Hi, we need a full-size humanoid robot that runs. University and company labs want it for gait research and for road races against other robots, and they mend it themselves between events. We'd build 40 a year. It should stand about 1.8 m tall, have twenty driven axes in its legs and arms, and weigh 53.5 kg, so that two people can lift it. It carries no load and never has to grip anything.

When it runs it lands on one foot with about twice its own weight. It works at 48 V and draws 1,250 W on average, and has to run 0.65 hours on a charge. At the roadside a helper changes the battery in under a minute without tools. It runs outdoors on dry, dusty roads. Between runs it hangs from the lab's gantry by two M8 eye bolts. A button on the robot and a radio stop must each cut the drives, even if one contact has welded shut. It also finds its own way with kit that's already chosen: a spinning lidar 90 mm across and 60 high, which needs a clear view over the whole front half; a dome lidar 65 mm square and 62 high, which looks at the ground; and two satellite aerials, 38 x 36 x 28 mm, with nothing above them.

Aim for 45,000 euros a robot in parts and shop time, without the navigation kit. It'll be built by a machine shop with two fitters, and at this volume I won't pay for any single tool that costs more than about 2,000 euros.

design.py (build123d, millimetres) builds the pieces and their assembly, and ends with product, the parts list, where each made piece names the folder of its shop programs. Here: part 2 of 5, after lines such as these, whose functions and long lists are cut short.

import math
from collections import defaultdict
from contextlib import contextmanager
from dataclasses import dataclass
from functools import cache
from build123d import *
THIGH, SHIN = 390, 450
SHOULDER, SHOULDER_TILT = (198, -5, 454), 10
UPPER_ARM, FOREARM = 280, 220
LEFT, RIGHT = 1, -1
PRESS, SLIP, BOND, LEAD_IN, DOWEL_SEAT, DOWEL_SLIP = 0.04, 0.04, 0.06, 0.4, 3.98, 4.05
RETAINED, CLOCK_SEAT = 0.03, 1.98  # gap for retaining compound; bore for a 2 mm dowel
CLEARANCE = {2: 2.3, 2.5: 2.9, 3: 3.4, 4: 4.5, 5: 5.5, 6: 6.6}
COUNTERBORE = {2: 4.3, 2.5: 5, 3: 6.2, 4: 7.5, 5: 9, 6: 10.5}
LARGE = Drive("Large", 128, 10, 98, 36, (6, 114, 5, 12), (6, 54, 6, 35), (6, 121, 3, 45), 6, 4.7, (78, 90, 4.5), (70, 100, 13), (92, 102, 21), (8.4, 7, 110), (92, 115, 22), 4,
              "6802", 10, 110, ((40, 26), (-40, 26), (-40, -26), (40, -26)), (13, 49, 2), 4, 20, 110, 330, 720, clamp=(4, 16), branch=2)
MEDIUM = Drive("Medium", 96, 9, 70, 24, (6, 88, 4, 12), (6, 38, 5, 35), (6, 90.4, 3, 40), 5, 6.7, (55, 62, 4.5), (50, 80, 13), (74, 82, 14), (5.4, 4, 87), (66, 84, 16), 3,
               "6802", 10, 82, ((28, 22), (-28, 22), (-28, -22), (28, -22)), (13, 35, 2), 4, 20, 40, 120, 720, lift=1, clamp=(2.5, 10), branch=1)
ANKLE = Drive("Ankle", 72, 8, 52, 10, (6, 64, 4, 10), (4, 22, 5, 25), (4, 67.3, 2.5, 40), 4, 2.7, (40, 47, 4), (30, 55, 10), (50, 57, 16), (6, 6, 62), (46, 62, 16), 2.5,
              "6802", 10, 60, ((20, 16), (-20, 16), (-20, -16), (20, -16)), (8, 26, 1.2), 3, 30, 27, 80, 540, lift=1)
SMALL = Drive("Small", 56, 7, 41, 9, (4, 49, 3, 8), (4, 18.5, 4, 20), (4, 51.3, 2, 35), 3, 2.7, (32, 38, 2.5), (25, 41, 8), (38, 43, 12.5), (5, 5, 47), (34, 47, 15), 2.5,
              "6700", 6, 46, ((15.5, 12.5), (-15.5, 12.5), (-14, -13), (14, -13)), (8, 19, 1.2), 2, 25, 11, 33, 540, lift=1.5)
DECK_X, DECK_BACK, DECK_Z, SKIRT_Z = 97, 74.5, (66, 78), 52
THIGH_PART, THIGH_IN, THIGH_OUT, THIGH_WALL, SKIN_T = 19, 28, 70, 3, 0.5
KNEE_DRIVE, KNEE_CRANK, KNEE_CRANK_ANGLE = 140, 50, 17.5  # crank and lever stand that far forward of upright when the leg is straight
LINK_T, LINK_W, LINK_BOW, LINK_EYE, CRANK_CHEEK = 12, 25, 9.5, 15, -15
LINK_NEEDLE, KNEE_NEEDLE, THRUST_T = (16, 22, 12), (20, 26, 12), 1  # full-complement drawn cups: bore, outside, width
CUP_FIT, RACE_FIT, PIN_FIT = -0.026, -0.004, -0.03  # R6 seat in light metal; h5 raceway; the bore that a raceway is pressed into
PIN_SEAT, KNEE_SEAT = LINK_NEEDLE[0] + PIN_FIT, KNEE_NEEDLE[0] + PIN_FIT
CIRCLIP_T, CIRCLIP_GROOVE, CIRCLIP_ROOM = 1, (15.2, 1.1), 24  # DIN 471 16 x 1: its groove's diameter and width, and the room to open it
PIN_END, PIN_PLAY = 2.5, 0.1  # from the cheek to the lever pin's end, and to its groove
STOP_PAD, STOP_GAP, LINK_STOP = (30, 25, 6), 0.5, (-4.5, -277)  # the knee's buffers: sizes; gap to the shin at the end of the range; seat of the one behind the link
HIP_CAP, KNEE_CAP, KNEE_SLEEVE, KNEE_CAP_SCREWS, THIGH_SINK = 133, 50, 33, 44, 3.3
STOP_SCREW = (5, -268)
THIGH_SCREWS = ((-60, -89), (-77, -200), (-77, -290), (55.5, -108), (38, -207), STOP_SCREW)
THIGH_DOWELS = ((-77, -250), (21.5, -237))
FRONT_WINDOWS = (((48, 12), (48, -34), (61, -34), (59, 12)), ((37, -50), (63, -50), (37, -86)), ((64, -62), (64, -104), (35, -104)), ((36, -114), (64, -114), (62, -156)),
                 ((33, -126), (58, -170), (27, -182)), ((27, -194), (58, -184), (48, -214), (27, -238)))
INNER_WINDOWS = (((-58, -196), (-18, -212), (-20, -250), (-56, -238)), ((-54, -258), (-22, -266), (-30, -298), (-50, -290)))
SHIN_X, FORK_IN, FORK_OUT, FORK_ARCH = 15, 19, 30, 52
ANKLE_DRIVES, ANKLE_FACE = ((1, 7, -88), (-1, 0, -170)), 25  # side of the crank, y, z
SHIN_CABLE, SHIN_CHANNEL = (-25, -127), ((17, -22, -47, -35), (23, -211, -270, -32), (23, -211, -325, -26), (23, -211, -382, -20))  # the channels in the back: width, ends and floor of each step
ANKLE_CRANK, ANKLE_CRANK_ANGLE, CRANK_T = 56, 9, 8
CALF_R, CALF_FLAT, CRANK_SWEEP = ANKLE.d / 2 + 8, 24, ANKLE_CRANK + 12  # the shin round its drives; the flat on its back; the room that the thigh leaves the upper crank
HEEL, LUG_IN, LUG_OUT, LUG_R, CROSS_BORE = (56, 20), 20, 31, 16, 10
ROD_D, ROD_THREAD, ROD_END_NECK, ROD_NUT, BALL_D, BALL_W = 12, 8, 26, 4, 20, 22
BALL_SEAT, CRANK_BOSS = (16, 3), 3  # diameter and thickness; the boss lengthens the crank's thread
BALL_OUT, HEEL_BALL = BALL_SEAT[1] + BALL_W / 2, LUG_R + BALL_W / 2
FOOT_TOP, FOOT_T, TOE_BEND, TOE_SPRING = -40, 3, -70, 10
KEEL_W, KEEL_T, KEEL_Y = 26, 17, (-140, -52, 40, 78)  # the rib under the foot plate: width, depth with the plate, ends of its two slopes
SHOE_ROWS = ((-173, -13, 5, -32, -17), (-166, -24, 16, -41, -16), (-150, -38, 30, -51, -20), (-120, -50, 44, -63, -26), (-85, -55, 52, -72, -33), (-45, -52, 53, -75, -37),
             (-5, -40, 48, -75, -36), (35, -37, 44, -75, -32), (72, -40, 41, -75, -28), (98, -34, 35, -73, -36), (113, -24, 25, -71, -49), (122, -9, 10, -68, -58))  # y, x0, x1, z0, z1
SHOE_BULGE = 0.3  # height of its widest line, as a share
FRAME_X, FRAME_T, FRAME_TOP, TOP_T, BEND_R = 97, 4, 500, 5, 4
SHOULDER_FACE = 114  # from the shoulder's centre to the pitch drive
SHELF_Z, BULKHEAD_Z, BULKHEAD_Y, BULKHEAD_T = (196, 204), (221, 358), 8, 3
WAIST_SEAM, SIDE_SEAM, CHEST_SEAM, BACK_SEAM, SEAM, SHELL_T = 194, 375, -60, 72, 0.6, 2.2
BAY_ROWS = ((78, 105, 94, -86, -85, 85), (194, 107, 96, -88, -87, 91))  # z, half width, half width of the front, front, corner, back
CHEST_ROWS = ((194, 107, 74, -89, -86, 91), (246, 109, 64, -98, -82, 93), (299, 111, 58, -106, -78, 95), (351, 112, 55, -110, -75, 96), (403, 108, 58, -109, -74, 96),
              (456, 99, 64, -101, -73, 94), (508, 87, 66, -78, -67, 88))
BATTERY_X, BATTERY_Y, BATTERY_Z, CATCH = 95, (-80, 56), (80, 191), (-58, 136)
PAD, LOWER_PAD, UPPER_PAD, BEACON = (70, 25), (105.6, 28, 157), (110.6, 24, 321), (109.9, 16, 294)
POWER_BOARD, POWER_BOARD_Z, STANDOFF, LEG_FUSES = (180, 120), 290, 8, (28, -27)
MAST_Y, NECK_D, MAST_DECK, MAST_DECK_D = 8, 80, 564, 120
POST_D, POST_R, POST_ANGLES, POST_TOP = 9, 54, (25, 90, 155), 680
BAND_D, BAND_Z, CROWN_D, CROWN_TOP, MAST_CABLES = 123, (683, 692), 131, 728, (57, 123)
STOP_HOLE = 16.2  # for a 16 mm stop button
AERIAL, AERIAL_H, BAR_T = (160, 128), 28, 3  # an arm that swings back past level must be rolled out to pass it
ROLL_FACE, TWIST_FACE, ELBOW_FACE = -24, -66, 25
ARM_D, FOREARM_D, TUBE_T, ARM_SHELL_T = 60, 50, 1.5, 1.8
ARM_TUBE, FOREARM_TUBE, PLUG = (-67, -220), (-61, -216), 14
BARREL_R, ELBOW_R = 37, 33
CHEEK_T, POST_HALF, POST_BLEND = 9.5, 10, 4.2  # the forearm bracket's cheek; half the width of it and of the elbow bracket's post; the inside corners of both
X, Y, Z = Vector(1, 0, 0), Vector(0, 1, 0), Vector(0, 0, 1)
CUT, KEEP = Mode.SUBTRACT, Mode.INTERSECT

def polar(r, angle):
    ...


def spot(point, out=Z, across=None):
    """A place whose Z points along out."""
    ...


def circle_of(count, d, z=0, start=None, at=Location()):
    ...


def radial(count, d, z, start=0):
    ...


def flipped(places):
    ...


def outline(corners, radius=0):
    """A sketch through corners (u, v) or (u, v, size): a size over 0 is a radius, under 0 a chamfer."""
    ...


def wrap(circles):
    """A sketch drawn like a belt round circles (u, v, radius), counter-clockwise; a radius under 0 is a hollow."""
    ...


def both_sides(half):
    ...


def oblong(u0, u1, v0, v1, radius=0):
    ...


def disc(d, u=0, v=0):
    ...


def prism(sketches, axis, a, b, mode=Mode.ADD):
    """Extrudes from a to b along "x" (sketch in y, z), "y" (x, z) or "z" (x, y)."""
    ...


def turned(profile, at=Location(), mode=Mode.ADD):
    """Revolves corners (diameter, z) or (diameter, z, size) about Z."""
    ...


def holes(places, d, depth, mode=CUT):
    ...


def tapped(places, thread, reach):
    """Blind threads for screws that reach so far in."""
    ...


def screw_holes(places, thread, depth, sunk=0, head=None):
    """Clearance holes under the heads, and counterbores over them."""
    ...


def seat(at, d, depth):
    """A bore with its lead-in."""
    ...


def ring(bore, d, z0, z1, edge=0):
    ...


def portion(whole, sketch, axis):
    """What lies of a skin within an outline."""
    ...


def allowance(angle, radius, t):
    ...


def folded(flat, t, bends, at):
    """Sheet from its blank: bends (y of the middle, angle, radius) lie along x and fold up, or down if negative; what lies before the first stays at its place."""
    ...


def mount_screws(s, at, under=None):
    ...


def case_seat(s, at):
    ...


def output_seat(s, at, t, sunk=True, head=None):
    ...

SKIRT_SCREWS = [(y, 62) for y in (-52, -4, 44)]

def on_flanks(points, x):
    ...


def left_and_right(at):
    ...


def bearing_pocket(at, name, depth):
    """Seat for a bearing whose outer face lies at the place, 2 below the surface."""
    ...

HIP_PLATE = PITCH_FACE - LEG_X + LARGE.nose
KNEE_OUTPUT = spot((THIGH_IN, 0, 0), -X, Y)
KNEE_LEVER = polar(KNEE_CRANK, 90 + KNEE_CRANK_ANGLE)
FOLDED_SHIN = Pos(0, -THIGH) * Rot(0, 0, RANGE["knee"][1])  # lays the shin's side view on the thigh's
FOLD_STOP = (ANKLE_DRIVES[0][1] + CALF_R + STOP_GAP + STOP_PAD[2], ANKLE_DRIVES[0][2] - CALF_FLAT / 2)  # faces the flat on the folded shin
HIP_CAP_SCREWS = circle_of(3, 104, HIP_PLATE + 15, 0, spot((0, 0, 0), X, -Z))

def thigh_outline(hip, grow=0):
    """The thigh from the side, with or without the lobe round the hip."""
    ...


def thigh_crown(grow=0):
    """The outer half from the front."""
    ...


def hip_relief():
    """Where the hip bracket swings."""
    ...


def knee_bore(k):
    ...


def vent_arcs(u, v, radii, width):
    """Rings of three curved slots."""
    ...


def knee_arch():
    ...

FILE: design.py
@cache
def make_left_inner_thigh():
    with BuildPart() as p:
        prism(thigh_outline(False), "x", -THIGH_IN, THIGH_PART)
        # The rear wall ends in a block: the shin lands on the pad behind it when the knee folds, the link on the pad before it when the knee is overstretched
        prism(FOLDED_SHIN * Pos(FOLD_STOP) * outline([(0, 20), (0, -16, 10), (8, -42), (6, 0)]), "x", -THIGH_IN, THIGH_PART)
        stop = Pos(LINK_STOP) * outline([(0, -25), (30, -25), (30, 30), (0, 15, 3)])
        with BuildSketch(mode=Mode.PRIVATE) as room:  # crank and link swing here
            add(thigh_outline(False, -THIGH_WALL))
            with Locations(*THIGH_SCREWS, *THIGH_DOWELS):
                Circle(4, mode=CUT)
            add(stop, mode=CUT)
            roots = ShapeList(v for v in room.vertices() if stop.distance_to(v) < 0.01).sort_by(Axis.Y)
            fillet([roots[0], roots[-1]] + [v for v in room.vertices() if any(abs(math.dist((v.X, v.Y), c) - 4) < 0.01 for c in THIGH_SCREWS + THIGH_DOWELS)], 6.5)
        prism(room.sketch, "x", -THIGH_PART, THIGH_PART, CUT)
        prism(oblong(-62, 60, -440, -300, 9), "x", -THIGH_PART, THIGH_PART, CUT)
        prism(knee_arch(), "y", -100, -50, CUT)
        prism(wrap([(0, -KNEE_DRIVE, 58), (-46, -104, 14), (-58, -170, 12), (-58, -315, 12), (-30, -300, 12), (*STOP_SCREW, -16)]), "x", -THIGH_IN + 2.5, -THIGH_PART, CUT)
        prism([outline(w, 8) for w in INNER_WINDOWS] + [s for z in (-112, -164) for s in vent_arcs(-4, z, (8, 14, 20), 3.2)], "x", -THIGH_IN, -THIGH_PART, CUT)
        knee_bore(-1)
        screw_holes([spot((THIGH_SINK - THIGH_IN, y, z), -X) for y, z in THIGH_SCREWS], 4, 50, THIGH_SINK)
        holes([spot((THIGH_PART, y, z), X) for y, z in THIGH_DOWELS], DOWEL_SLIP, 9)
    return p.part


def make_knee_stop_pad():
    """Polyurethane of 90 Shore A, primed and bonded to the bare seat"""
    with BuildPart() as p:
        w, h, t = STOP_PAD
        prism(oblong(-h / 2, h / 2, -t / 2, t / 2), "z", -w / 2, w / 2)
    return p.part


@cache
def make_left_outer_thigh_skin():
    with BuildPart() as p:
        prism(thigh_outline(True, SKIN_T + 0.05), "x", THIGH_PART, THIGH_OUT + 1)
        prism(thigh_outline(True, 0.05), "x", THIGH_PART, THIGH_OUT + 1, CUT)
        prism(outline([(-100, -296), (-40, -296), (-40, 0), (20, 90), (-100, 90)]), "x", 0, 100, KEEP)
        prism(thigh_crown(), "y", -100, 100, KEEP)
        prism(hip_relief(), "x", THIGH_PART, HIP_PLATE, CUT)
        prism([outline(w, 3.2) for w in FRONT_WINDOWS], "y", -90, -56, CUT)
    return p.part


@cache
def make_left_inner_thigh_skin():
    with BuildPart() as p:
        prism(thigh_outline(False, SKIN_T + 0.05), "x", -THIGH_IN, THIGH_IN)
        prism(thigh_outline(False, 0.05), "x", -THIGH_IN, THIGH_IN, CUT)
        prism(oblong(-100, -22, -385, -60), "x", -50, 50, KEEP)
        prism([oblong(THIGH_PART - 0.2, 50, -296.4, 0), wrap([(-THIGH_PART, -440, 0), (THIGH_PART, -440, 0), (0, -343, THIGH_PART)])], "y", -100, 0, CUT)
    return p.part


@cache
def make_hip_cap():
    with BuildPart() as p:
        prism(disc(HIP_CAP), "x", HIP_PLATE + 11, THIGH_OUT + 1)
        prism(thigh_crown(), "y", -100, 100, KEEP)
        with BuildPart(mode=CUT):
            prism(disc(HIP_CAP - 4), "x", HIP_PLATE + 11, THIGH_OUT)
            prism(thigh_crown(-2), "y", -100, 100, KEEP)
            holes([q * Pos(0, 0, 30) for q in HIP_CAP_SCREWS], 10, 40)
        screw_holes(HIP_CAP_SCREWS, 3, 4, 30, 6.2)
        prism(vent_arcs(0, -4, (9, 16, 23, 30, 37), 2.4), "x", HIP_PLATE + 12, THIGH_OUT + 1, CUT)
    return p.part


def make_plug_guard():
    """A hood on the knee drive's cover, over the plug at its back."""
    with BuildPart() as p:
        end, r = LARGE.z_end, LARGE.d / 2 + 0.5
        prism(outline([(34, end), (38, end - 3.5), (74, end - 3.5, 4), (86, end + 7, 4), (86, end + 28), (r, end + 28), (r, end + 8), (r - 8, end)]), "y", -19, 19)
        prism(outline([(46, end - 1.5), (73, end - 1.5), (84, end + 8), (84, end + 30), (46, end + 30)]), "y", -17, 17, CUT)
        holes([Pos(60, 0, end)], 7, 4)  # a pin reaches the plug's latch
    return p.part


@cache
def make_left_knee_crank():
    """Forked, so that the pin is carried at both ends."""
    with BuildPart() as p:
        face = THIGH_IN - LARGE.nose
        prism(wrap([(0, 0, 36), (21, 44, 7), (0, KNEE_CRANK, LINK_EYE)]), "x", face - 11, face)
        prism(wrap([(0, KNEE_CRANK, LINK_EYE), (0, 26, -8), (8, 21, 0), (23, 25.5, 6), (21, 44, 7)]), "x", CRANK_CHEEK, face - 11)
        slot = (-LINK_T / 2 - 0.5, face - 11)
        prism(oblong(-40, 8.5, 0, 70), "x", *slot, CUT)
        prism(oblong(*slot, 34.5, 80, 6.1), "y", -40, LINK_EYE + 1, CUT)
        prism(oblong(*slot, -40, LINK_EYE + 1, 6.1), "z", 34.5, 70, CUT)
        output_seat(LARGE, KNEE_OUTPUT, 11)
        eye = spot((face, 0, KNEE_CRANK), X)
        holes([eye], PIN_SEAT, face - CRANK_CHEEK)
        holes([eye], CIRCLIP_ROOM, face - CRANK_CHEEK - 2 * SHIN_X)
    return p.part


def make_knee_link():
    """Bowed forward, to pass the knee's hub when the leg is folded."""
    with BuildPart() as p:
        length, out, inner = THIGH - KNEE_DRIVE, -LINK_BOW - LINK_W / 2, -LINK_BOW + LINK_W / 2
        prism(wrap([(0, 0, LINK_EYE), (out + 40, -50, 40), (out + 40, 50 - length, 40), (0, -length, LINK_EYE), (inner + 30, 42 - length, -30), (inner + 30, -42, -30)]), "x", -LINK_T / 2, LINK_T / 2)
        for z in (0, -length):
            seat(spot((LINK_T / 2, 0, z), X), LINK_NEEDLE[1] + CUP_FIT, LINK_T)
    return p.part


def make_lever_pin():
    """Hardened and ground, as is the knee shaft: the needles run on them. A circlip at each end keeps it from creeping out."""
    with BuildPart() as p:
        d, w = CIRCLIP_GROOVE
        add(ring(8, LINK_NEEDLE[0] + RACE_FIT, -PIN_END, 2 * SHIN_X + PIN_END, 0.5))
        for z in (-PIN_PLAY - w, 2 * SHIN_X + PIN_PLAY):
            turned([(d, z), (CIRCLIP_ROOM, z), (CIRCLIP_ROOM, z + w), (d, z + w)], mode=CUT)
    return p.part


def make_knee_shaft():
    return ring(11, KNEE_NEEDLE[0] + RACE_FIT, -THIGH_IN, THIGH_IN, 0.8)


def make_knee_cap():
    """Its sleeve carries the needle cup through the thigh's wall, and ends at the thrust washer."""
    with BuildPart() as p:
        cup, sleeve, end = KNEE_NEEDLE[1] + CUP_FIT, KNEE_SLEEVE - RETAINED, SHIN_X + THRUST_T + 0.1 - THIGH_IN
        floor = end + KNEE_NEEDLE[2] + 0.3
        turned([(12, 1), (22, 1), (22, floor), (cup, floor), (cup, end, -LEAD_IN), (sleeve, end, -LEAD_IN), (sleeve, 0), (KNEE_CAP, 0), (KNEE_CAP, 1.5, -0.3), (38, 1.5), (33, 3.5), (12, 3.5, -0.8)])
        holes(circle_of(3, KNEE_CAP_SCREWS, 1.5, 0), CLEARANCE[2.5], 2)
    return p.part


# Shins, ankles and feet

SHIN_CLIP = spot((-SHIN_X, -24, -37), -X, -Y)


def ankle_drive(k, y, z):
    return spot((k * ANKLE_FACE, y, z), X * k, Z)


@cache
def make_left_shin():
    with BuildPart() as p:
        upper, lower = ((y, z, CALF_R) for _, y, z in ANKLE_DRIVES)
        flat = (upper[0], upper[1] - CALF_FLAT, upper[2])  # for the vise
        prism(wrap([(*KNEE_LEVER, LINK_EYE), (40, -28, 84), (256, -190, 300), (0, -SHIN, 17), (86, -246, -60), lower, flat, upper, (60, -12, -38), (0, 0, 20)]), "x", -FORK_OUT - 1, FORK_OUT + 1)
        prism(outline(both_sides([(FORK_OUT, -SHIN - 30), (FORK_OUT, 52 - SHIN, 25), (SHIN_X, 76 - SHIN, 25), (SHIN_X, 80)])), "y", -60, 60, KEEP)
        flanks = [f for f in p.faces() if abs(f.normal_at().X) > 0.5]
        fillet([e for f in flanks for e in f.edges() if sum(e in g.edges() for g in flanks) == 1], 4)
        for k, y, z in ANKLE_DRIVES:
            prism(disc(ANKLE.d + 6, y, z), "x", 0, k * FORK_OUT)
            prism(disc(ANKLE.d + 1, y, z), "x", -k * 40, k * ANKLE_FACE, CUT)
            case_seat(ANKLE, ankle_drive(k, y, z))
        seat(spot((SHIN_X, 0, 0), X), KNEE_SEAT, 2 * SHIN_X)
        holes([spot((SHIN_X, *KNEE_LEVER), X)], PIN_SEAT, 2 * SHIN_X)
        for bottom, floor in ((14, -60), (-18, 0)):  # the link's slot, which runs on behind the knee shaft for the folded leg
            prism(oblong(-LINK_T / 2 - 0.5, LINK_T / 2 + 0.5, bottom, 90, 5.2), "y", floor, 60, CUT)
        prism(wrap([(-FORK_IN, -SHIN - 30, 0), (FORK_IN, -SHIN - 30, 0), (0, FORK_ARCH - FORK_IN - SHIN, FORK_IN)]), "y", -60, 60, CUT)
        for width, top, bottom, floor in SHIN_CHANNEL:
            prism(oblong(-width / 2, width / 2, bottom, top, 8.3), "y", floor, 60, CUT)
        holes([spot((SHIN_X, *SHIN_CABLE), X)], 14, 2 * SHIN_X)
        holes([SHIN_CLIP], 3, SHIN_X)
        for k in (1, -1):
            bearing_pocket(spot((k * (FORK_OUT - 2), 0, -SHIN), X * k), "GE12C", FORK_OUT - 2 - FORK_IN)
    return p.part


def make_ankle_crank():
    with BuildPart() as p:
        prism(wrap([(0, 0, 18), (ANKLE_CRANK, 0, 9)]), "z", ANKLE.nose, ANKLE.nose + CRANK_T)
        prism(disc(18, ANKLE_CRANK), "z", ANKLE.nose - CRANK_BOSS, ANKLE.nose)
        output_seat(ANKLE, Location(), CRANK_T)
        holes([Pos(ANKLE_CRANK, 0, ANKLE.nose + CRANK_T)], ROD_THREAD, CRANK_T + CRANK_BOSS)
    return p.part


def make_ball_seat():
    """Hardened: it bears the ball's narrow neck, and spreads the 16 kN of its class 12.9 screw over the light metal."""
    with BuildPart() as p:
        (d, t), bore = BALL_SEAT, ROD_THREAD + 0.1
        turned([(bore, 0), (d, 0, -0.3), (d, t, -1), (bore, t)])
    return p.part


def crank_ball(k, y, z, angle):
    dy, dz = polar(ANKLE_CRANK, angle)
    return Vector(k * (ANKLE_FACE + ANKLE.nose + CRANK_T + BALL_OUT), y + dy, z + dz)


def heel_ball(k, pitch=0, roll=0):
    return (Pos(0, 0, -SHIN) * Rot(pitch, 0, 0) * Rot(0, -roll, 0) * Pos(k * HEEL_BALL, *HEEL)).position


def rod_span(k, y, z):
    return round((crank_ball(k, y, z, ANKLE_CRANK_ANGLE) - heel_ball(k)).length)


def ankle_rod(span):
    with BuildPart() as p:
        prism(disc(ROD_D), "z", ROD_END_NECK, span - ROD_END_NECK)
        tapped([Pos(0, 0, span - ROD_END_NECK), spot((0, 0, ROD_END_NECK), -Z)], ROD_THREAD, 2 * ROD_THREAD)
    return p.part


def make_long_ankle_rod():
    return ankle_rod(rod_span(*ANKLE_DRIVES[0]))


def make_short_ankle_rod():
    return ankle_rod(rod_span(*ANKLE_DRIVES[1]))


def make_ankle_cross():
    with BuildPart() as p:
        a, b, arm = FORK_IN - 0.5, LUG_IN - 0.5, 8
        prism(outline(both_sides([(arm, -b), (arm, -arm, 4.2), (a, -arm), (a, arm), (arm, arm, 4.2), (arm, b)])), "z", -arm, arm)
        holes([spot((a, 0, 0), X), spot((0, b, 0), Y)], CROSS_BORE, 2 * b)
        for at in (spot((a, 0, 0), X), spot((-a, 0, 0), -X), spot((0, b, 0), Y), spot((0, -b, 0), -Y)):
            seat(at, CROSS_BORE, 2)
    return p.part


FOOT_SCREWS = [spot((x, y, FOOT_TOP - KEEL_T), -Z) for x in (-7, 7) for y in (-12, 32)]


def make_foot_bracket():
    with BuildPart() as p:
        prism(wrap([(-LUG_R, FOOT_TOP, 0), (LUG_R, FOOT_TOP, 0), (0, 0, LUG_R)]), "y", -LUG_OUT, LUG_OUT)
        prism(wrap([(*HEEL, 8), (LUG_OUT, LUG_R, 0), (LUG_OUT, FOOT_TOP, 0), (KEEL_Y[2], FOOT_TOP, 0), (62, -18, -25)]), "x", -LUG_R, LUG_R)  # the heel lever stands on the base
        prism(oblong(-LUG_IN, LUG_IN, FOOT_TOP + 8, 40, 4.2), "x", -LUG_R, LUG_R, CUT)
        prism(disc(25), "y", LUG_OUT, 70, CUT)
        for k in (1, -1):
            bearing_pocket(spot((0, k * (LUG_OUT - 2), 0), Y * k), "GE12C", LUG_OUT - 2 - LUG_IN)
            prism(disc(BALL_SEAT[0] + 2, *HEEL), "x", k * (LUG_R - BALL_SEAT[1]), k * LUG_R, CUT)  # sinks the ball's seat
        holes([spot((LUG_R, *HEEL), X)], ROD_THREAD, 2 * LUG_R)
        holes([q * Pos(0, 0, -KEEL_T) for q in FOOT_SCREWS], 4, 11)
    return p.part


def insole(grow=0):
    """The foot plate from above."""
    return wrap([(u, v, r + grow) for u, v, r in [(0.5, 69, 23), (-86, 18, -62), (-14, -60, 27), (-14, -90, 27), (-4, -137, 20), (12, -90, 27), (12, -48, 27)]])


def over_insole(drop):
    """From the side: all that lies over a face so far under the foot plate's top."""
    rise = 120 * math.tan(math.radians(TOE_SPRING))
    return outline([(120, FOOT_TOP - drop), (TOE_BEND, FOOT_TOP - drop, 60), (TOE_BEND - 120, FOOT_TOP - drop + rise), (TOE_BEND - 120, 0), (120, 0)])


def keel(grow=0):
    toe, front, back, heel = KEEL_Y
    z = FOOT_TOP - grow
    rise = (TOE_BEND - toe) * math.tan(math.radians(TOE_SPRING))
    return outline([(toe, z + rise - 2), (front, z - KEEL_T, 60), (back, z - KEEL_T), (heel, z - 2), (heel, 0), (toe, 0)])


def countersinks(places, thread, depth):
    for at in places:
        head = 2.24 * thread
        turned([(0, 0), (head, 0), (CLEARANCE[thread], (CLEARANCE[thread] - head) / 2), (CLEARANCE[thread], -depth), (0, -depth)], at, CUT)


@cache
def make_left_foot_plate():
    with BuildPart() as p:
        prism(over_insole(FOOT_T), "x", -60, 60)
        prism(keel(), "x", -KEEL_W / 2, KEEL_W / 2)
        prism(over_insole(0), "x", -60, 60, CUT)
        prism(insole(), "z", -100, 0, KEEP)
        countersinks(FOOT_SCREWS, 4, KEEL_T)
    return p.part


@cache
def shoe():
    with BuildPart() as p:
        sections = []
        for y, x0, x1, z0, z1 in SHOE_ROWS:
            h, w = z1 - z0, x1 - x0
            lean, r = min((0.2 if y < 50 else 0.28) * h, 0.17 * w), min(0.07 * h, 0.1 * w)
            half = [(w / 2 - 0.3 * lean, z0, r), (w / 2, z0 + SHOE_BULGE * h, 0.7 * h), (w / 2 - 0.45 * lean, z0 + 0.66 * h), (w / 2 - 0.7 * lean, z0 + 0.69 * h),
                    (w / 2 - lean, z1, r)]  # a ledge runs along the side wall
            sections.append(Pos((x0 + x1) / 2, y) * Plane.XZ.location * outline(both_sides(half)))
        loft(sections)
        with BuildPart(mode=CUT):
            prism(over_insole(FOOT_T), "x", -60, 60)
            prism(keel(0.2), "x", -KEEL_W / 2 - 0.2, KEEL_W / 2 + 0.2)
            prism(insole(0.4), "z", -100, 0, KEEP)
    return p.part


def tread_line():
    """All that is rubber, from the side: the outsole, which runs up into the toe cap."""
    return outline([(170, -120), (170, -57), (90, -71.5, 80), (-60, -71.5, 150), (-140, -42, 20), (-156, 0), (-220, 0), (-220, -120)])


def under_mould_parting(upper):
    """The moulds part on the shoe's widest line, or on the tread line where the midsole (upper) or the outsole ends short of it."""
    widest = [(y, z0 + SHOE_BULGE * (z1 - z0)) for y, _, _, z0, z1 in SHOE_ROWS]
    with BuildPart() as p:
        prism(outline([(-220, -120), (-220, widest[0][1]), *widest, (170, widest[-1][1]), (170, -120)]), "x", -100, 100)
        prism(tread_line(), "x", -100, 100, Mode.ADD if upper else KEEP)
    return p.part


@cache
def make_left_midsole():
    with BuildPart() as p:
        add(shoe())
        prism(tread_line(), "x", -80, 80, CUT)
    return p.part


@cache
def make_left_outsole():
    return portion(shoe(), tread_line(), "x")


# Torso frame

SHOULDER_AT = Pos(SHOULDER) * Rot(0, -SHOULDER_TILT, 0)
SHOULDER_DRIVE = spot((-SHOULDER_FACE, 0, 0), X, Y)
SHELF_SCREWS = [(y, sum(SHELF_Z) / 2) for y in (-35, 45)]
BULKHEAD_SCREWS = [(BULKHEAD_Y - 18, z) for z in (228, 340)]
LOWER_COVER_SCREWS, MIDDLE_COVER_SCREWS = [(58, 100)], [(-50, 228), (-50, 345), (5, 201), (5, 365), (60, 228), (60, 345)]
FRAME_FRONT, LIFTING_EYE = -76, (61, -33)  # an M8 eye bolt on each side hangs the robot from its gantry
BAY_SCREWS = [spot((FRAME_X + FRAME_T / 2, FRAME_FRONT - 6, z), -Y) for z in (112, 160)]
FLANGE_SCREWS = [(58, -48), (58, 58)]
CHEST_SCREWS = [spot((k * 77, -83, sum(SHELF_Z) / 2), -Y) for k in (1, -1)] + [spot((k * 30, -66, FRAME_TOP + TOP_T + 1.5)) for k in (1, -1)]
BACK_SCREWS = [spot((k * 77, 86, sum(SHELF_Z) / 2), Y) for k in (1, -1)] + [spot((k * 52, 79, FRAME_TOP + TOP_T + 1.5)) for k in (1, -1)]
YOKE_COVER_SCREWS = [spot((66, 42, FRAME_TOP + TOP_T + 1.5)), SHOULDER_AT * SHOULDER_DRIVE * Pos(-47, 50, FRAME_T + 2)]
COLLAR_SCREWS = circle_of(2, 93, FRAME_T + 4.6, 0, SHOULDER_DRIVE)
NECK_SCREWS = [Pos(0, MAST_Y) * Pos(*polar(49, a), FRAME_TOP + TOP_T + 6) for a in (0, 75, 105, 180, 240, 300)]
BAR_SCREWS = [spot((k * 18, 76, FRAME_TOP + TOP_T + BAR_T)) for k in (1, -1)]
STOP_CLIP = spot((-8, 66, FRAME_TOP), -Z, X)
ARM_CABLE, ARM_BUNDLE = (38, 383.5), 4.6
ARM_GLAND = SHOULDER_DRIVE * Pos(ARM_CABLE[0] - SHOULDER[1], -54, FRAME_T)
SIDE_PLATE_AT = spot((FRAME_X + FRAME_T, 0, 0), -X, -Y)


def side_plate_blank():
    """The left side plate in the flat (u toward the front, v up), and its bends."""
    tilt, outer = math.radians(SHOULDER_TILT), BEND_R + FRAME_T
    centre = (SHOULDER_AT * SHOULDER_DRIVE * Pos(0, 0, FRAME_T)).position
    knuckle = centre.Z - (FRAME_X + FRAME_T - centre.X) / math.tan(tilt)
    first, second = allowance(SHOULDER_TILT, BEND_R, FRAME_T), allowance(90 - SHOULDER_TILT, BEND_R, FRAME_T)
    v1 = knuckle - outer * math.tan(tilt / 2) + first / 2
    v2 = v1 + first / 2 + (FRAME_TOP - knuckle) / math.cos(tilt) - outer * (math.tan(tilt / 2) + math.tan(math.pi / 4 - tilt / 2)) + second / 2
    with BuildSketch() as blank:
        add(outline([(-63, 72), (-63, SKIRT_Z), (71, SKIRT_Z), (-FRAME_FRONT, 95), (-FRAME_FRONT, 175), (60, 215), (60, v2 + 28), (-68, v2 + 28), (-68, 90)], 3))
        for window in (oblong(-50, 46, 96, 179, 14), outline([(-50, 214), (0, 214), (0, 237), (41, 237), (41, 331), (0, 331), (0, 353), (-50, 353)], 9)):
            add(window, mode=CUT)
    return blank.face(), [(v1, SHOULDER_TILT, BEND_R), (v2, 90 - SHOULDER_TILT, BEND_R)]


@cache
def make_left_side_plate():
    with BuildPart() as p:
        flat, bends = side_plate_blank()
        add(folded(flat, FRAME_T, bends, SIDE_PLATE_AT))
        outside, drive = FRAME_X + FRAME_T, SHOULDER_AT * SHOULDER_DRIVE
        for points, d in ((SKIRT_SCREWS, CLEARANCE[5]), (SHELF_SCREWS, CLEARANCE[4]), (BULKHEAD_SCREWS, CLEARANCE[3]), (LOWER_COVER_SCREWS + MIDDLE_COVER_SCREWS, 3), ([CATCH], 8)):
            holes(on_flanks(points, outside), d, FRAME_T)
        holes([drive * Pos(0, 0, FRAME_T)], MEDIUM.spigot + 0.3, FRAME_T)
        holes(mount_screws(MEDIUM, drive, FRAME_T), CLEARANCE[4], FRAME_T)
        holes([SHOULDER_AT * q for q in COLLAR_SCREWS] + YOKE_COVER_SCREWS[1:], 3, 9)
        tapped([q * Pos(0, 0, -6) for q in BAY_SCREWS], 2, 6)
        holes([SHOULDER_AT * ARM_GLAND], 8, FRAME_T)
        holes([Pos(*LIFTING_EYE, FRAME_TOP)], 10.5, FRAME_T)
        holes([Pos(x, y, FRAME_TOP) for x, y in FLANGE_SCREWS], 4, FRAME_T)
    return p.part


IMU_AT, RESISTOR_AT, BATTERY_PLUG_AT = Pos(0, 36, SHELF_Z[1]), Pos(-59, 33.5, SHELF_Z[1]), Pos(0, BATTERY_Y[1], SHELF_Z[0])
MOTION_AT, NAVIGATION_AT = Pos(0, -38, SHELF_Z[1]), spot((-28, BULKHEAD_Y - BULKHEAD_T, 299.5), -Y, X)
RECEIVER_AT = spot((60, BULKHEAD_Y - BULKHEAD_T, 296), -Y, X)
POWER_BOARD_AT = spot((0, BULKHEAD_Y + STANDOFF, POWER_BOARD_Z), Y, -X)
POWER_BOARD_HOLES = [(i * (POWER_BOARD[0] / 2 - 5), k * (POWER_BOARD[1] / 2 - 5)) for i in (-1, 0, 1) for k in (-1, 1)]
FEET = {"Motion computer": [(x, y) for x in (-72, 72) for y in (-25, 15)], "Navigation computer": [(x, y) for x in (-58, 58) for y in (-40, 10)],
        "Inertial unit": [(-19, 0), (19, 0)], "Stop receiver": [(0, -27), (0, 27)], "Brake resistor": [(x, y) for x in (-17.5, 17.5) for y in (-18.5, 18.5)]}
ON_SHELF = {"Motion computer": MOTION_AT, "Inertial unit": IMU_AT, "Brake resistor": RESISTOR_AT}
SHELF_CLIP = spot((36, 56, sum(SHELF_Z) / 2), Y, X)
BATTERY_PLUG_SCREWS = [spot((k * 14, 64, SHELF_Z[1])) for k in (1, -1)]


def make_shelf():
    with BuildPart() as p:
        prism(outline(both_sides([(FRAME_X, -80, 6), (FRAME_X, 83, 6), (66, 83, 2), (66, 56, 7), (24, 56, 7), (24, 69, 2)])), "z", *SHELF_Z)
        prism([oblong(-66, 66, -72, 11, 9), oblong(26, 82, 18, 45, 5)], "z", *SHELF_Z, CUT)
        tapped(on_flanks(SHELF_SCREWS, FRAME_X), 4, 8)
        tapped([q * Pos(0, 0, -3) for q in CHEST_SCREWS[:2] + BACK_SCREWS[:2]], 3, 5)
        holes([at * Pos(x, y) for name, at in ON_SHELF.items() for x, y in FEET[name]], 3, 10)
        screw_holes(BATTERY_PLUG_SCREWS, 3, 10)
        tapped(left_and_right(SHELF_CLIP), 3, 6)
    return p.part


BULKHEAD_FLANGE, EDGE_CLIPS = 26, (9, -9, 56, 78, 85)
BULKHEAD_AT = spot((FRAME_X - 0.1, BULKHEAD_Y - BULKHEAD_FLANGE, 0), -X, Z)


def bulkhead_blank():
    """In the flat: u up, v from the left flange's edge to the right one's."""
    bend, leg, web = allowance(90, BULKHEAD_T, BULKHEAD_T), BULKHEAD_FLANGE - 2 * BULKHEAD_T, 2 * (FRAME_X - 0.1 - 2 * BULKHEAD_T)
    middle = leg + bend + web / 2
    blank = oblong(*BULKHEAD_Z, 0, 2 * middle, 3) - oblong(246, 334, middle - 20, middle + 74, 18)
    return blank, [(leg + bend / 2, 90, BULKHEAD_T), (leg + 1.5 * bend + web, 90, BULKHEAD_T)]


def make_bulkhead():
    with BuildPart() as p:
        flat, bends = bulkhead_blank()
        add(folded(flat, BULKHEAD_T, bends, BULKHEAD_AT))
        holes(on_flanks(BULKHEAD_SCREWS, FRAME_X), 3, 5)
        holes([POWER_BOARD_AT * Pos(x, y) for x, y in POWER_BOARD_HOLES], 3, 15)
        holes([at * Pos(x, y) for at, name in ((NAVIGATION_AT, "Navigation computer"), (RECEIVER_AT, "Stop receiver")) for x, y in FEET[name]], 3, BULKHEAD_T)
    return p.part


def mast_cable_holes(z):
    return [Pos(*polar(52, a), z) for a in MAST_CABLES]


def make_top_plate():
    with BuildPart() as p:
        top = FRAME_TOP + TOP_T
        prism(outline(both_sides([(40, -72), (74, -56), (74, 70), (60, 84)]), 5), "z", FRAME_TOP, top)
        holes([Pos(0, MAST_Y, top)], 82, TOP_T)
        holes(left_and_right(Pos(*LIFTING_EYE, top)), 9, TOP_T)
        holes([Pos(0, MAST_Y) * q for q in mast_cable_holes(top)], 12, TOP_T)
        holes(NECK_SCREWS + BAR_SCREWS, 4, 12)
        holes([STOP_CLIP], 3, TOP_T)
        holes(CHEST_SCREWS[2:] + BACK_SCREWS[2:] + [Pos(k * q.position.X, q.position.Y, top) for q in YOKE_COVER_SCREWS for k in (1, -1)], 3, 8)
        countersinks([Pos(k * x, y, top) for x, y in FLANGE_SCREWS for k in (1, -1)], 4, TOP_T)
    return p.part


def aerial_bar_blank():
    """In the flat: u toward the front, v to the left. Both ends step down by an aerial's height. Gives the blank, its bends and its place."""
    (x, y), bend, riser = AERIAL, allowance(90, BAR_T, BAR_T), AERIAL_H - 3 * BAR_T
    top, more = x - 39, 2 * bend + riser - 3 * BAR_T
    end = x + more
    half = [(26, 69), (26, y - 12), (end - 22, y - 12), (end - 16, y - 18), (end + 19, y - 18), (end + 19, y + 18), (end - 16, y + 18), (end - 22, y + 12)]
    bends = sorted((k * v, angle, BAR_T) for k in (1, -1) for v, angle in ((top + bend / 2, -90), (top + 1.5 * bend + riser, 90)))
    return outline([(-v, u) for u, v in both_sides(half)], 4) - disc(STOP_HOLE, -y), bends, spot((more, 0, FRAME_TOP + TOP_T - AERIAL_H), Z, -Y)


def aerial_screws(k):
    return [spot((k * AERIAL[0], AERIAL[1] + dy, FRAME_TOP + TOP_T - AERIAL_H), -Z) for dy in (-10, 10)]


def make_aerial_bar():
    with BuildPart() as p:
        flat, bends, at = aerial_bar_blank()
        add(folded(flat, BAR_T, bends, at))
        screw_holes(BAR_SCREWS, 4, BAR_T)
        screw_holes(aerial_screws(LEFT) + aerial_screws(RIGHT), 3, BAR_T)
    return p.part


# Torso covers

def torso_body(rows, wall=0):
    with BuildPart() as p:
        loft([Pos(0, 0, z) * outline(both_sides([(flat - wall / 4, front + wall, 14 - wall), (w - wall, corner + wall * 0.8, 7 - wall), (w - wall, back - wall, 12 - wall)]))
              for z, w, flat, front, corner, back in rows])
    return p.part


def cover_screws(points):
    return [spot((FRAME_X + FRAME_T + 2, y, z), X) for y, z in points]


def land(at, w, h):
    """A flat for something that is stuck on a flank."""
    x, y, z = at
    prism(oblong(y - w / 2 - 0.5, y + w / 2 + 0.5, z - h / 2 - 0.5, z + h / 2 + 0.5, 2), "x", x, x + 10, CUT)


FANS = [spot((k * 40, 88, 305), -Y, X) for k in (1, -1)]
FAN_HOLES = [(25, 25), (-25, -25)]


@cache
def chest_skin():
    with BuildPart() as p:
        add(torso_body(CHEST_ROWS))
        with BuildPart(mode=CUT):
            add(torso_body(CHEST_ROWS, SHELL_T))
            prism(oblong(-150, 150, -150, 150), "z", FRAME_TOP + TOP_T, 520, CUT)
            holes([q * Pos(0, 0, 20) for q in CHEST_SCREWS[:2] + BACK_SCREWS[:2]], 10, 23)
            holes([q * Pos(0, 0, 20) for q in cover_screws(MIDDLE_COVER_SCREWS) + YOKE_COVER_SCREWS[1:]], 10, 22)
            holes([at * Pos(x, y) for at in FANS for x, y in FAN_HOLES], 9, 12)
        screw_holes(CHEST_SCREWS + BACK_SCREWS + YOKE_COVER_SCREWS + cover_screws(MIDDLE_COVER_SCREWS), 3, 4, 15, 6.2)
    return p.part


def grille(z0, z1, half0, half1, pitch, rise):
    """Staggered holes in a panel that tapers."""
    rows = [(k, z0 + k * rise) for k in range(int((z1 - z0) / rise) + 1)]
    return [(x, z) for k, z in rows for x in ((i + k % 2 / 2) * pitch for i in range(-8, 8)) if abs(x) <= half0 + (half1 - half0) * (z - z0) / (z1 - z0)]


CHEST_WINDOWS = (((74, 438), (72, 418), (90, 409), (84, 436)), ((69, 407), (61, 363), (98, 379), (96, 392)), ((99, 361), (61, 347), (64, 306), (99, 339)),
                 ((99, 324), (68, 293), (98, 272)), ((97, 260), (72, 272), (77, 226), (95, 244)))
GRILLE_BEADS = (((43, 363.5, 6), (65, 438), (62, 438), (40.8, 366.5, 3)), ((42, 346.5, 6), (63, 244), (60, 244), (39.6, 343.5, 3)))


def make_chest_cover():
    with BuildPart() as p:
        add(portion(chest_skin(), oblong(-150, CHEST_SEAM - SEAM, WAIST_SEAM + SEAM, 520), "x"))
        with BuildPart(mode=CUT):  # the channel between the two grilles
            prism(outline(both_sides([(42, 346), (62, 250), (54, 354), (62, 418), (44, 364)])), "y", -130, -80)
            add(Pos(0, 0.9) * torso_body(CHEST_ROWS), mode=CUT)
        with BuildPart():  # a bead runs round each grille on the channel's side
            prism([outline(both_sides(bead)) for bead in GRILLE_BEADS], "y", -130, -80)
            add(Pos(0, -1.2) * torso_body(CHEST_ROWS), mode=KEEP)
            add(Pos(0, 1.5) * torso_body(CHEST_ROWS), mode=CUT)
        openings = [outline([(k * x, z) for x, z in w], 2.5) for w in CHEST_WINDOWS for k in (1, -1)]
        openings += [disc(5, x, z) for x, z in grille(371, 437, 39, 56, 11, 6)] + [disc(3.2, x, z) for x, z in grille(216, 340, 61, 38, 11, 6.5)]
        prism(openings, "y", -130, -66, CUT)
        with BuildPart():  # the perforated wall behind the side windows
            prism([oblong(k * 62, k * 120, 218, 364) for k in (1, -1)], "y", -79, -77.8)
            add(torso_body(CHEST_ROWS, SHELL_T / 2), mode=KEEP)
            prism([disc(3.4, k * (81 + x), z) for x, z in grille(226, 358, 10, 16, 7, 6) for k in (1, -1)], "y", -80, -77, CUT)
    return p.part


def make_back_cover():
    with BuildPart() as p:
        add(portion(chest_skin(), oblong(BACK_SEAM + SEAM, 150, WAIST_SEAM + SEAM, 520), "x"))
        prism([s for at in FANS for s in vent_arcs(at.position.X, at.position.Z, (13, 19.5, 26), 4)], "y", 89, 110, CUT)
        prism([oblong(-60, 60, z, z + 4, 1.9) for z in range(410, 470, 10)], "y", 85, 110, CUT)
        prism(oblong(-27, 27, FRAME_TOP - 12, 520, 4), "y", 60, 110, CUT)
        holes([at * Pos(x, y) for at in FANS for x, y in FAN_HOLES], 4, 5.5)
    return p.part

@cache
def make_left_shoulder_cover():
    with BuildPart() as p:
        add(portion(portion(chest_skin(), oblong(SEAM / 2, 150, SIDE_SEAM + SEAM, 520), "y"), oblong(CHEST_SEAM, BACK_SEAM, 0, 520), "x"))
        holes([SHOULDER_AT * SHOULDER_DRIVE * Pos(0, 0, 40)], 105, 38)
        holes([Pos(0, MAST_Y, 520)], 121, 20)
        holes([Pos(*LIFTING_EYE, 520)], 21, 20)
        prism(oblong(-27, 27, 55, 110), "z", FRAME_TOP, 520, CUT)
        prism(wrap([(*ARM_CABLE, 7), (ARM_CABLE[0], 360, 7)]), "x", 90, 130, CUT)
    return p.part


@cache
def make_left_flank_cover():
    with BuildPart() as p:
        add(portion(portion(chest_skin(), oblong(0, 150, WAIST_SEAM + SEAM, SIDE_SEAM), "y"), oblong(CHEST_SEAM, BACK_SEAM, 0, 520), "x"))
        land(UPPER_PAD, *PAD)
        land(BEACON, 100, 22)
    return p.part


@cache
def make_left_bay_cover():
    with BuildPart() as p:
        add(torso_body(BAY_ROWS))
        with BuildPart(mode=CUT):
            add(torso_body(BAY_ROWS, SHELL_T))
            holes([q * Pos(0, 0, 20) for q in cover_screws(LOWER_COVER_SCREWS)], 10, 22)
            prism([oblong(FRAME_X, 110, q.position.Z - 5, q.position.Z + 5) for q in BAY_SCREWS], "y", -100, FRAME_FRONT, CUT)
        prism(oblong(SEAM / 2, 150, -150, 150), "z", 0, 300, KEEP)
        prism([oblong(-10, BATTERY_X + 2, BATTERY_Z[0] + 3, 200), oblong(-10, 62, 70, 100)], "y", -100, -70, CUT)
        screw_holes(cover_screws(LOWER_COVER_SCREWS), 3, 4, 15, 6.2)
        for q in BAY_SCREWS:  # the screws lie in notches of the drawer's opening
            x, y, z = q.position
            for d, floor in ((CLEARANCE[2], FRAME_FRONT), (COUNTERBORE[2], y)):
                prism(wrap([(x, z, d / 2), (x - 5, z, d / 2)]), "y", -100, floor, CUT)
        holes([spot((120, *CATCH), X)], 14, 25)
        land(LOWER_PAD, *PAD)
    return p.part


def make_shoulder_collar():
    with BuildPart() as p:
        turned([(98, FRAME_T), (104, FRAME_T), (104, 34, 5), (76, 34), (76, 31), (98, 31, 2)], SHOULDER_DRIVE)
        holes([q * Pos(0, 0, 23.4) for q in COLLAR_SCREWS], 9, 28, Mode.ADD)
        screw_holes(COLLAR_SCREWS, 3, 4.6, 30)
    return p.part


# Battery drawer

DRAWER_SCREWS = [spot((k * 88, BATTERY_Y[0] - 4, z), -Y) for k in (1, -1) for z in (92, 182)]
HANDLE_Z, HANDLE_POST, HANDLE_SLIDE, STRAP_W = 134, 65, 10, 19  # each end of the strap slides so far under its cap, which lifts it to 32 from the front
HANDLE_SCREWS = [spot((k * HANDLE_POST, BATTERY_Y[0] - 3, HANDLE_Z), Y, X * k) for k in (1, -1)]
GAUGE = (-62, -4, 166, 183)
GAUGE_SCREWS = [spot((x, BATTERY_Y[0] - 4, 180), -Y) for x in (-70, 5)]
DRAWER_PLAY, DRAWER_PAD, GUIDE_PIN = 0.25, (84, 94, -50, 30, 7), (3.5, 11.5)  # the foam pads, x, y and thickness, are squeezed to 5 and press with 160 N
DRAWER_FACE = BATTERY_Y[0] - 7


def gauge_outline(grow):
    return oblong(*(v + k * grow for v, k in zip(GAUGE, (-1, 1, -1, 1))), 1.5)


def make_battery_case():
    with BuildPart() as p:
        z0, z1 = BATTERY_Z
        prism(oblong(-BATTERY_X, BATTERY_X, z0 + 4, z1, 3), "y", *BATTERY_Y)
        prism([oblong(k * 44, k * 56, DECK_Z[1], z0 + 4) for k in (1, -1)], "y", *BATTERY_Y)  # runners
        for z in (z0 + 7, z1 - 9):  # ribs guide it between the side plates
            prism(outline(both_sides([(FRAME_X - DRAWER_PLAY, BATTERY_Y[0]), (FRAME_X - DRAWER_PLAY, BATTERY_Y[1] - 12), (BATTERY_X, BATTERY_Y[1])])), "z", z, z + 6)
        for k in (1, -1):  # ramps lead it under the pads
            prism(outline([(BATTERY_Y[1] - 16, z1), (BATTERY_Y[1], z1), (BATTERY_Y[1], z1 - 2.3)]), "x", k * (DRAWER_PAD[0] - 0.5), k * FRAME_X, CUT)
        prism(oblong(-83, 83, z0 + 6.5, z1 - 2.5, 2), "y", BATTERY_Y[0], BATTERY_Y[1] - 3, CUT)
        prism([oblong(k * 85, k * 93, a, b, 2) for k in (1, -1) for a, b in ((98, 128), (144, 176))], "y", *BATTERY_Y, CUT)
        prism(oblong(-16, 16, 160, 180, 2), "y", 40, 60, CUT)
        holes([q * Pos(0, 0, -4) for q in DRAWER_SCREWS], 4, 6)
        holes(on_flanks([CATCH], BATTERY_X), 10.2, 10)  # for the catches' steel bushes
    return p.part


def make_battery_front():
    with BuildPart() as p:
        prism(oblong(-BATTERY_X - 1, BATTERY_X + 1, BATTERY_Z[0] + 4, BATTERY_Z[1] + 1, 3), "y", DRAWER_FACE, BATTERY_Y[0])
        chamfer(p.faces().sort_by(Axis.Y)[0].edges(), 0.8)
        prism(gauge_outline(0), "y", DRAWER_FACE, BATTERY_Y[0], CUT)
        prism(gauge_outline(2.3), "y", BATTERY_Y[0] - 2.1, BATTERY_Y[0], CUT)
        prism(oblong(-83, 83, BATTERY_Z[0] + 6.5, BATTERY_Z[1] - 2.5, 2), "y", BATTERY_Y[0] - 0.25, BATTERY_Y[0], CUT)
        prism(oblong(-58, 58, 94, 158, 6), "y", DRAWER_FACE + 3, BATTERY_Y[0], CUT)
        screw_holes(DRAWER_SCREWS + GAUGE_SCREWS, 3, 4, 4, 6.6)
        screw_holes(HANDLE_SCREWS, 4, 4, 4, 8.4)
        holes(DRAWER_SCREWS, 3.8, 4)
    return p.part


# Sensor mast

LIDAR_SCREWS = flipped(circle_of(4, 56, MAST_DECK - 5))
DOME_SCREWS = [Pos(x, y, CROWN_TOP - 3) for x in (-24, 24) for y in (-18, 18)]


def posts(z):
    return [Pos(*polar(POST_R, a), z) for a in POST_ANGLES]


def make_neck():
    with BuildPart() as p:
        base, under = FRAME_TOP + TOP_T, MAST_DECK - 5
        turned([(0, under), (NECK_D - 6, under), (NECK_D - 6, base, -0.5), (MAST_DECK_D, base, -0.5), (MAST_DECK_D, base + 6), (NECK_D, base + 6), (NECK_D, under),
                (MAST_DECK_D, under), (MAST_DECK_D, MAST_DECK, -0.8), (0, MAST_DECK)])
        screws = [Pos(0, -MAST_Y) * q for q in NECK_SCREWS]
        screw_holes(screws, 4, 6)
        holes([q * Pos(0, 0, MAST_DECK - base - 6) for q in screws], 5.5, 5)  # for the driver
        screw_holes(LIDAR_SCREWS, 3, 5)
        screw_holes(posts(MAST_DECK), 4, 5)
        holes(posts(base + 6), 7.5, 6)
        holes(mast_cable_holes(MAST_DECK), 12, 70)
    return p.part


def make_mast_post():
    with BuildPart() as p:
        prism(disc(POST_D), "z", 0, POST_TOP - MAST_DECK)
        tapped([Pos(0, 0, POST_TOP - MAST_DECK), Rot(180, 0, 0)], 4, 8)
    return p.part


def make_crown_plate():
    with BuildPart() as p:
        prism(disc(BAND_D), "z", POST_TOP, BAND_Z[0])
        holes([Pos(0, 0, BAND_Z[0])], 50, 3)
        screw_holes(posts(BAND_Z[0]), 4, 3)
        holes(mast_cable_holes(BAND_Z[0]), 12, 3)
    return p.part


def make_light_band():
    return ring(BAND_D - 5, BAND_D, BAND_Z[0], BAND_Z[1] + 1.5)


def make_crown():
    with BuildPart() as p:
        z = BAND_Z[1]
        turned([(0, CROWN_TOP - 1), (90, CROWN_TOP - 1), (92, CROWN_TOP), (CROWN_D, CROWN_TOP, 2.5), (CROWN_D, z, -1), (BAND_D + 0.6, z), (BAND_D + 0.6, z + 1.5), (BAND_D - 4, z + 1.5),
                (CROWN_D - 5, z + 7), (CROWN_D - 5, CROWN_TOP - 6), (0, CROWN_TOP - 6)])
        holes(posts(CROWN_TOP - 4), 9.6, CROWN_TOP - 4 - BAND_Z[0], Mode.ADD)
        screw_holes(posts(CROWN_TOP - 5), 4, 45, 6)
        screw_holes(DOME_SCREWS, 3, 3, 3, 6.2)
        with Locations(*[Rot(0, 0, middle + 7 * k) * Pos(CROWN_D / 2, 0, z + 18) for middle in (0, 60, 120, 180, 240, 300) for k in range(-2, 3)]):
            Box(9, 3, 16, mode=CUT)
    return p.part


# Arms

SHOULDER_ROLL_DRIVE = spot((0, ROLL_FACE, 0), -Y, X)
TWIST_DRIVE = spot((0, 0, TWIST_FACE), Z, Y)
ELBOW_OUTPUT = spot((ELBOW_FACE, 0, 0), X, Z)
ELBOW_DRIVE = ELBOW_OUTPUT * Rot(0, 0, -45)  # one of its screws stands under the post
YOKE_HUB, YOKE_END, YOKE_SCREW, YOKE_T, YOKE_EYE = 70, -60, -70, 9, 23
CONE_SCREWS = [spot((YOKE_SCREW, ROLL_FACE - SMALL.nose - YOKE_T - 1.5, 0), -Y), spot((YOKE_SCREW, 39.5, 0), Y)]
BARREL_SCREWS = [spot((0, k * 30.5, -55), Y * k) for k in (-1, 1)]
ELBOW_SCREWS = [spot((14, k * (POST_HALF + 2), 44), Y * k) for k in (-1, 1)]
CUFF_SCREWS = [spot((9, k * (POST_HALF + 2), -46), Y * k) for k in (-1, 1)]
TWIST_RING_D = 67
TUBE_GROMMET = spot((0, ARM_D / 2, -160), Y)  # cable entry


def over_yoke(grow):
    return wrap([(0, 0, YOKE_EYE + grow), (-78 - 4 * grow, 16 + grow, 0), (-78 - 4 * grow, -16 - grow, 0)])


def make_shoulder_yoke():
    with BuildPart() as p:
        face, cheek = MEDIUM.nose - SHOULDER_FACE, ROLL_FACE - SMALL.nose
        prism(disc(YOKE_HUB) & oblong(-40, 33, -40, 40), "x", face, YOKE_END)
        prism([oblong(-14, 40, k * 6, k * 40, 5.5) for k in (1, -1)], "x", face + 16, YOKE_END, CUT)  # leaves a post for the rear shell
        prism(oblong(30, 38, -6, 6), "x", -78, YOKE_END)
        with BuildPart():  # the hub's wall runs on under the cheek
            prism(wrap([(0, 0, YOKE_HUB / 2), (-34.2, 21.2, -5.2), (cheek - YOKE_T, 16, 0), (cheek - YOKE_T, -16, 0), (-34.2, -21.2, -5.2)]), "x", -78, -45)
            prism(outline([(-78, -25), (YOKE_END, -25), (YOKE_END, -16, 8.2), (-45, -16), (-45, 16), (YOKE_END, 16, 8.2), (YOKE_END, 25), (-78, 25)]), "y", -50, -14, KEEP)
        prism(disc(57), "x", face + 10, -45, CUT)
        prism(wrap([(0, 0, YOKE_EYE), (-44, 76, -60), (-78, 16, 0), (-78, -16, 0), (-44, -76, -60)]), "y", cheek - YOKE_T, cheek)
        output_seat(MEDIUM, SHOULDER_DRIVE, 10, head=9.5)
        output_seat(SMALL, SHOULDER_ROLL_DRIVE, YOKE_T)
        holes([q * Pos(0, 0, -1.5) for q in CONE_SCREWS], 3, 15)
    return p.part


def make_shoulder_bracket():
    with BuildPart() as p:
        foot, half, below = TWIST_FACE + SMALL.nose, 16, oblong(-40, 40, -70, -8)
        # A saddle under the roll drive leads the arm's moment from the foot into the ring
        saddle = wrap([(-half, foot, 0), (half, foot, 0), (half + 8, -34, -8), (0, 0, 33), (-half - 8, -34, -8)]) & below
        prism(saddle - disc(SMALL.d + 0.6), "y", ROLL_FACE, ROLL_FACE + 10)
        prism([wrap([(0, 0, 29), (-9, foot + 9, 0), (9, foot + 9, 0)]), disc(66) & below, wrap([(0, 0, 29), (-32, -8, 0), (32, -8, 0)])], "y", ROLL_FACE - 6, ROLL_FACE)
        prism(oblong(-9, 9, foot, foot + 9), "y", ROLL_FACE - 5, ROLL_FACE)
        prism(wrap([(-half, ROLL_FACE, 0), (half, ROLL_FACE, 0), (0, 0, half), (5, 29, 0), (-5, 29, 0), (0, 0, half)]), "z", foot, foot + 20)
        prism(outline([(ROLL_FACE + 10, 0), (ROLL_FACE + 10, foot + 14, 5.2), (half, foot + 14), (half, foot + 8), (30, foot + 8), (30, 0)]), "x", -half, half, CUT)
        case_seat(SMALL, SHOULDER_ROLL_DRIVE)
        output_seat(SMALL, TWIST_DRIVE, 15)
        tapped([q * Pos(0, 0, -1.5) for q in BARREL_SCREWS], 3, 4.5)
    return p.part


def make_twist_ring():
    with BuildPart() as p:
        turned([(0, 6), (TWIST_RING_D, 6, -1), (TWIST_RING_D, -10, -0.6), (ARM_D + 0.1, -10, -LEAD_IN), (ARM_D + 0.1, -1), (SMALL.d + 1, -1), (SMALL.d + 1, 0), (0, 0)])
        r = TWIST_RING_D / 2
        prism(outline([(1 - r, 0), polar(r - 1, 160), (-r - 3, 5, 2), (-r - 3, -5, 2), polar(r - 1, 200)]), "z", -9, 1)  # the lug at its front
        case_seat(SMALL, Location())
        holes(radial(4, TWIST_RING_D, -5.5, 45), 3, 5)  # the screws pin the bonded tube; the drive comes out through it
    return p.part


def make_upper_arm_tube():
    with BuildPart() as p:
        add(ring(ARM_D - 2 * TUBE_T, ARM_D, ARM_TUBE[1], ARM_TUBE[0]))
        holes(radial(4, ARM_D, TWIST_FACE - 5.5, 45), 3.2, 3)
        holes(radial(4, ARM_D, ARM_TUBE[1] + PLUG / 2, 45), CLEARANCE[2.5], 3)
        holes([TUBE_GROMMET], 12, 5)
    return p.part


def post_foot(u0, u1, z, into):
    """The corners of a post from u0 to u1, where it is blended into a plug's face."""
    out = math.copysign(POST_BLEND, u1 - u0)
    return [(u0, z, POST_BLEND), (u0 - out, z), (u0 - out, z + into), (u1 + out, z + into), (u1 + out, z), (u1, z, POST_BLEND)]


def make_elbow_bracket():
    """A collar round the drive leads the forearm's moment from the ring into the post."""
    with BuildPart() as p:
        top, out, r = UPPER_ARM + ARM_TUBE[1], ELBOW_FACE + SMALL.nose - 1, ELBOW_R - ARM_SHELL_T - 0.5
        root, rise = POST_HALF + POST_BLEND, 32
        prism(wrap([(0, 0, r), (root, rise, -POST_BLEND), (POST_HALF, 40, 0), (-POST_HALF, 40, 0), (-root, rise, -POST_BLEND)]), "x", 0, out)
        prism(outline([(-POST_HALF, 40), (POST_HALF, 40), *post_foot(POST_HALF, -POST_HALF, top - 6, 1)]), "x", 0, out)
        prism(outline([(ELBOW_FACE, -ELBOW_R), (out, -ELBOW_R), (out, 34, 10), (20, 47, POST_BLEND), *post_foot(20, 5, top - 6, 1), (5, 26), (ELBOW_FACE, -20, 10)]), "y", -ELBOW_R, ELBOW_R, KEEP)
        holes([ELBOW_DRIVE], SMALL.d + 0.3, ELBOW_FACE)
        turned([(0, top - 6), (ARM_D - 2 * TUBE_T - 0.2, top - 6), (ARM_D - 2 * TUBE_T - 0.2, top + PLUG, -0.4), (0, top + PLUG)])
        holes([Pos(0, 0, top + PLUG)], 45, PLUG)
        holes([Pos(-11, 0, top)], 20, 6)
        case_seat(SMALL, ELBOW_DRIVE)
        holes(radial(4, ARM_D, top + PLUG / 2, 45), 2.5, 9)
        holes(ELBOW_SCREWS[:1], 3, 30)
    return p.part


def make_forearm_bracket():
    with BuildPart() as p:
        face, top, under = ELBOW_FACE + SMALL.nose, FOREARM_TUBE[0], -ELBOW_R - POST_BLEND
        out = face + CHEEK_T
        prism(wrap([(0, 0, 17), (-POST_HALF, -26, 0), (POST_HALF, -26, 0)]), "x", face, out)
        prism(outline([(out, -26), (face, -26), (face, under, POST_BLEND), (0, under, 14), *post_foot(0, 13, top, -1), (13, -51, 5), (31, -51, 8), (out, -39, 12)]), "y", -POST_HALF, POST_HALF)
        turned([(0, top), (FOREARM_D - 2 * TUBE_T - 0.2, top), (FOREARM_D - 2 * TUBE_T - 0.2, top - PLUG, -0.4), (35, top - PLUG), (35, top - 5.5), (0, top - 5.5)])
        output_seat(SMALL, ELBOW_OUTPUT, CHEEK_T)
        holes(radial(6, FOREARM_D, top - 8), 2.5, 9)
        holes(CUFF_SCREWS[:1], 3, 30)
    return p.part


def make_forearm_tube():
    with BuildPart() as p:
        add(ring(FOREARM_D - 2 * TUBE_T, FOREARM_D, FOREARM_TUBE[1], FOREARM_TUBE[0]))
        holes(radial(6, FOREARM_D, FOREARM_TUBE[0] - 8) + radial(6, FOREARM_D, FOREARM_TUBE[1] + 8), CLEARANCE[2.5], 3)
    return p.part


def shoulder_barrel(grow=0, front=ROLL_FACE - 6.5):
    with BuildPart() as p:
        d = 2 * (BARREL_R + grow)
        turned([(0, front), (d, front), (d + 12, 6, 120), (d - 4, 53 + grow, 9 + grow), (0, 53 + grow)], spot((0, 0, 0), Y, Z))
    return p.part


def shoulder_neck(grow=0, end=TWIST_FACE + 6.6):
    with BuildPart() as p:
        turned([(0, -5), (72 + 2 * grow, -5), (65 + 2 * grow, end), (0, end)], Rot(0, 0, 45))
    return p.part


@cache
def barrel_skin():
    with BuildPart() as p:
        add([shoulder_barrel(), shoulder_neck()])
        with BuildPart(mode=CUT):
            add([shoulder_barrel(-ARM_SHELL_T, -32), shoulder_neck(-ARM_SHELL_T, -62)])
            holes([q * Pos(0, 0, 8) for q in BARREL_SCREWS], 8, 9.5)
        prism(disc(2 * BARREL_R + 2), "y", -50, ROLL_FACE - 6.4, CUT)
        prism(outline(both_sides([(11, -50.5), (26, -20)])), "y", ROLL_FACE - 6.3, -20, CUT)
        screw_holes(BARREL_SCREWS, 3, 3, 6, 6.2)
        prism([wrap([(k * 15, 44, 5.5), (k * 15, 36, 5.5)]) for k in (1, -1)], "z", -46, -20, CUT)  # cable ways
    return p.part


def make_front_shoulder_barrel():
    return portion(barrel_skin(), oblong(-80, 80, -80, -SEAM / 4), "z")


def make_rear_shoulder_barrel():
    return portion(barrel_skin(), oblong(-80, 80, SEAM / 4, 80), "z")
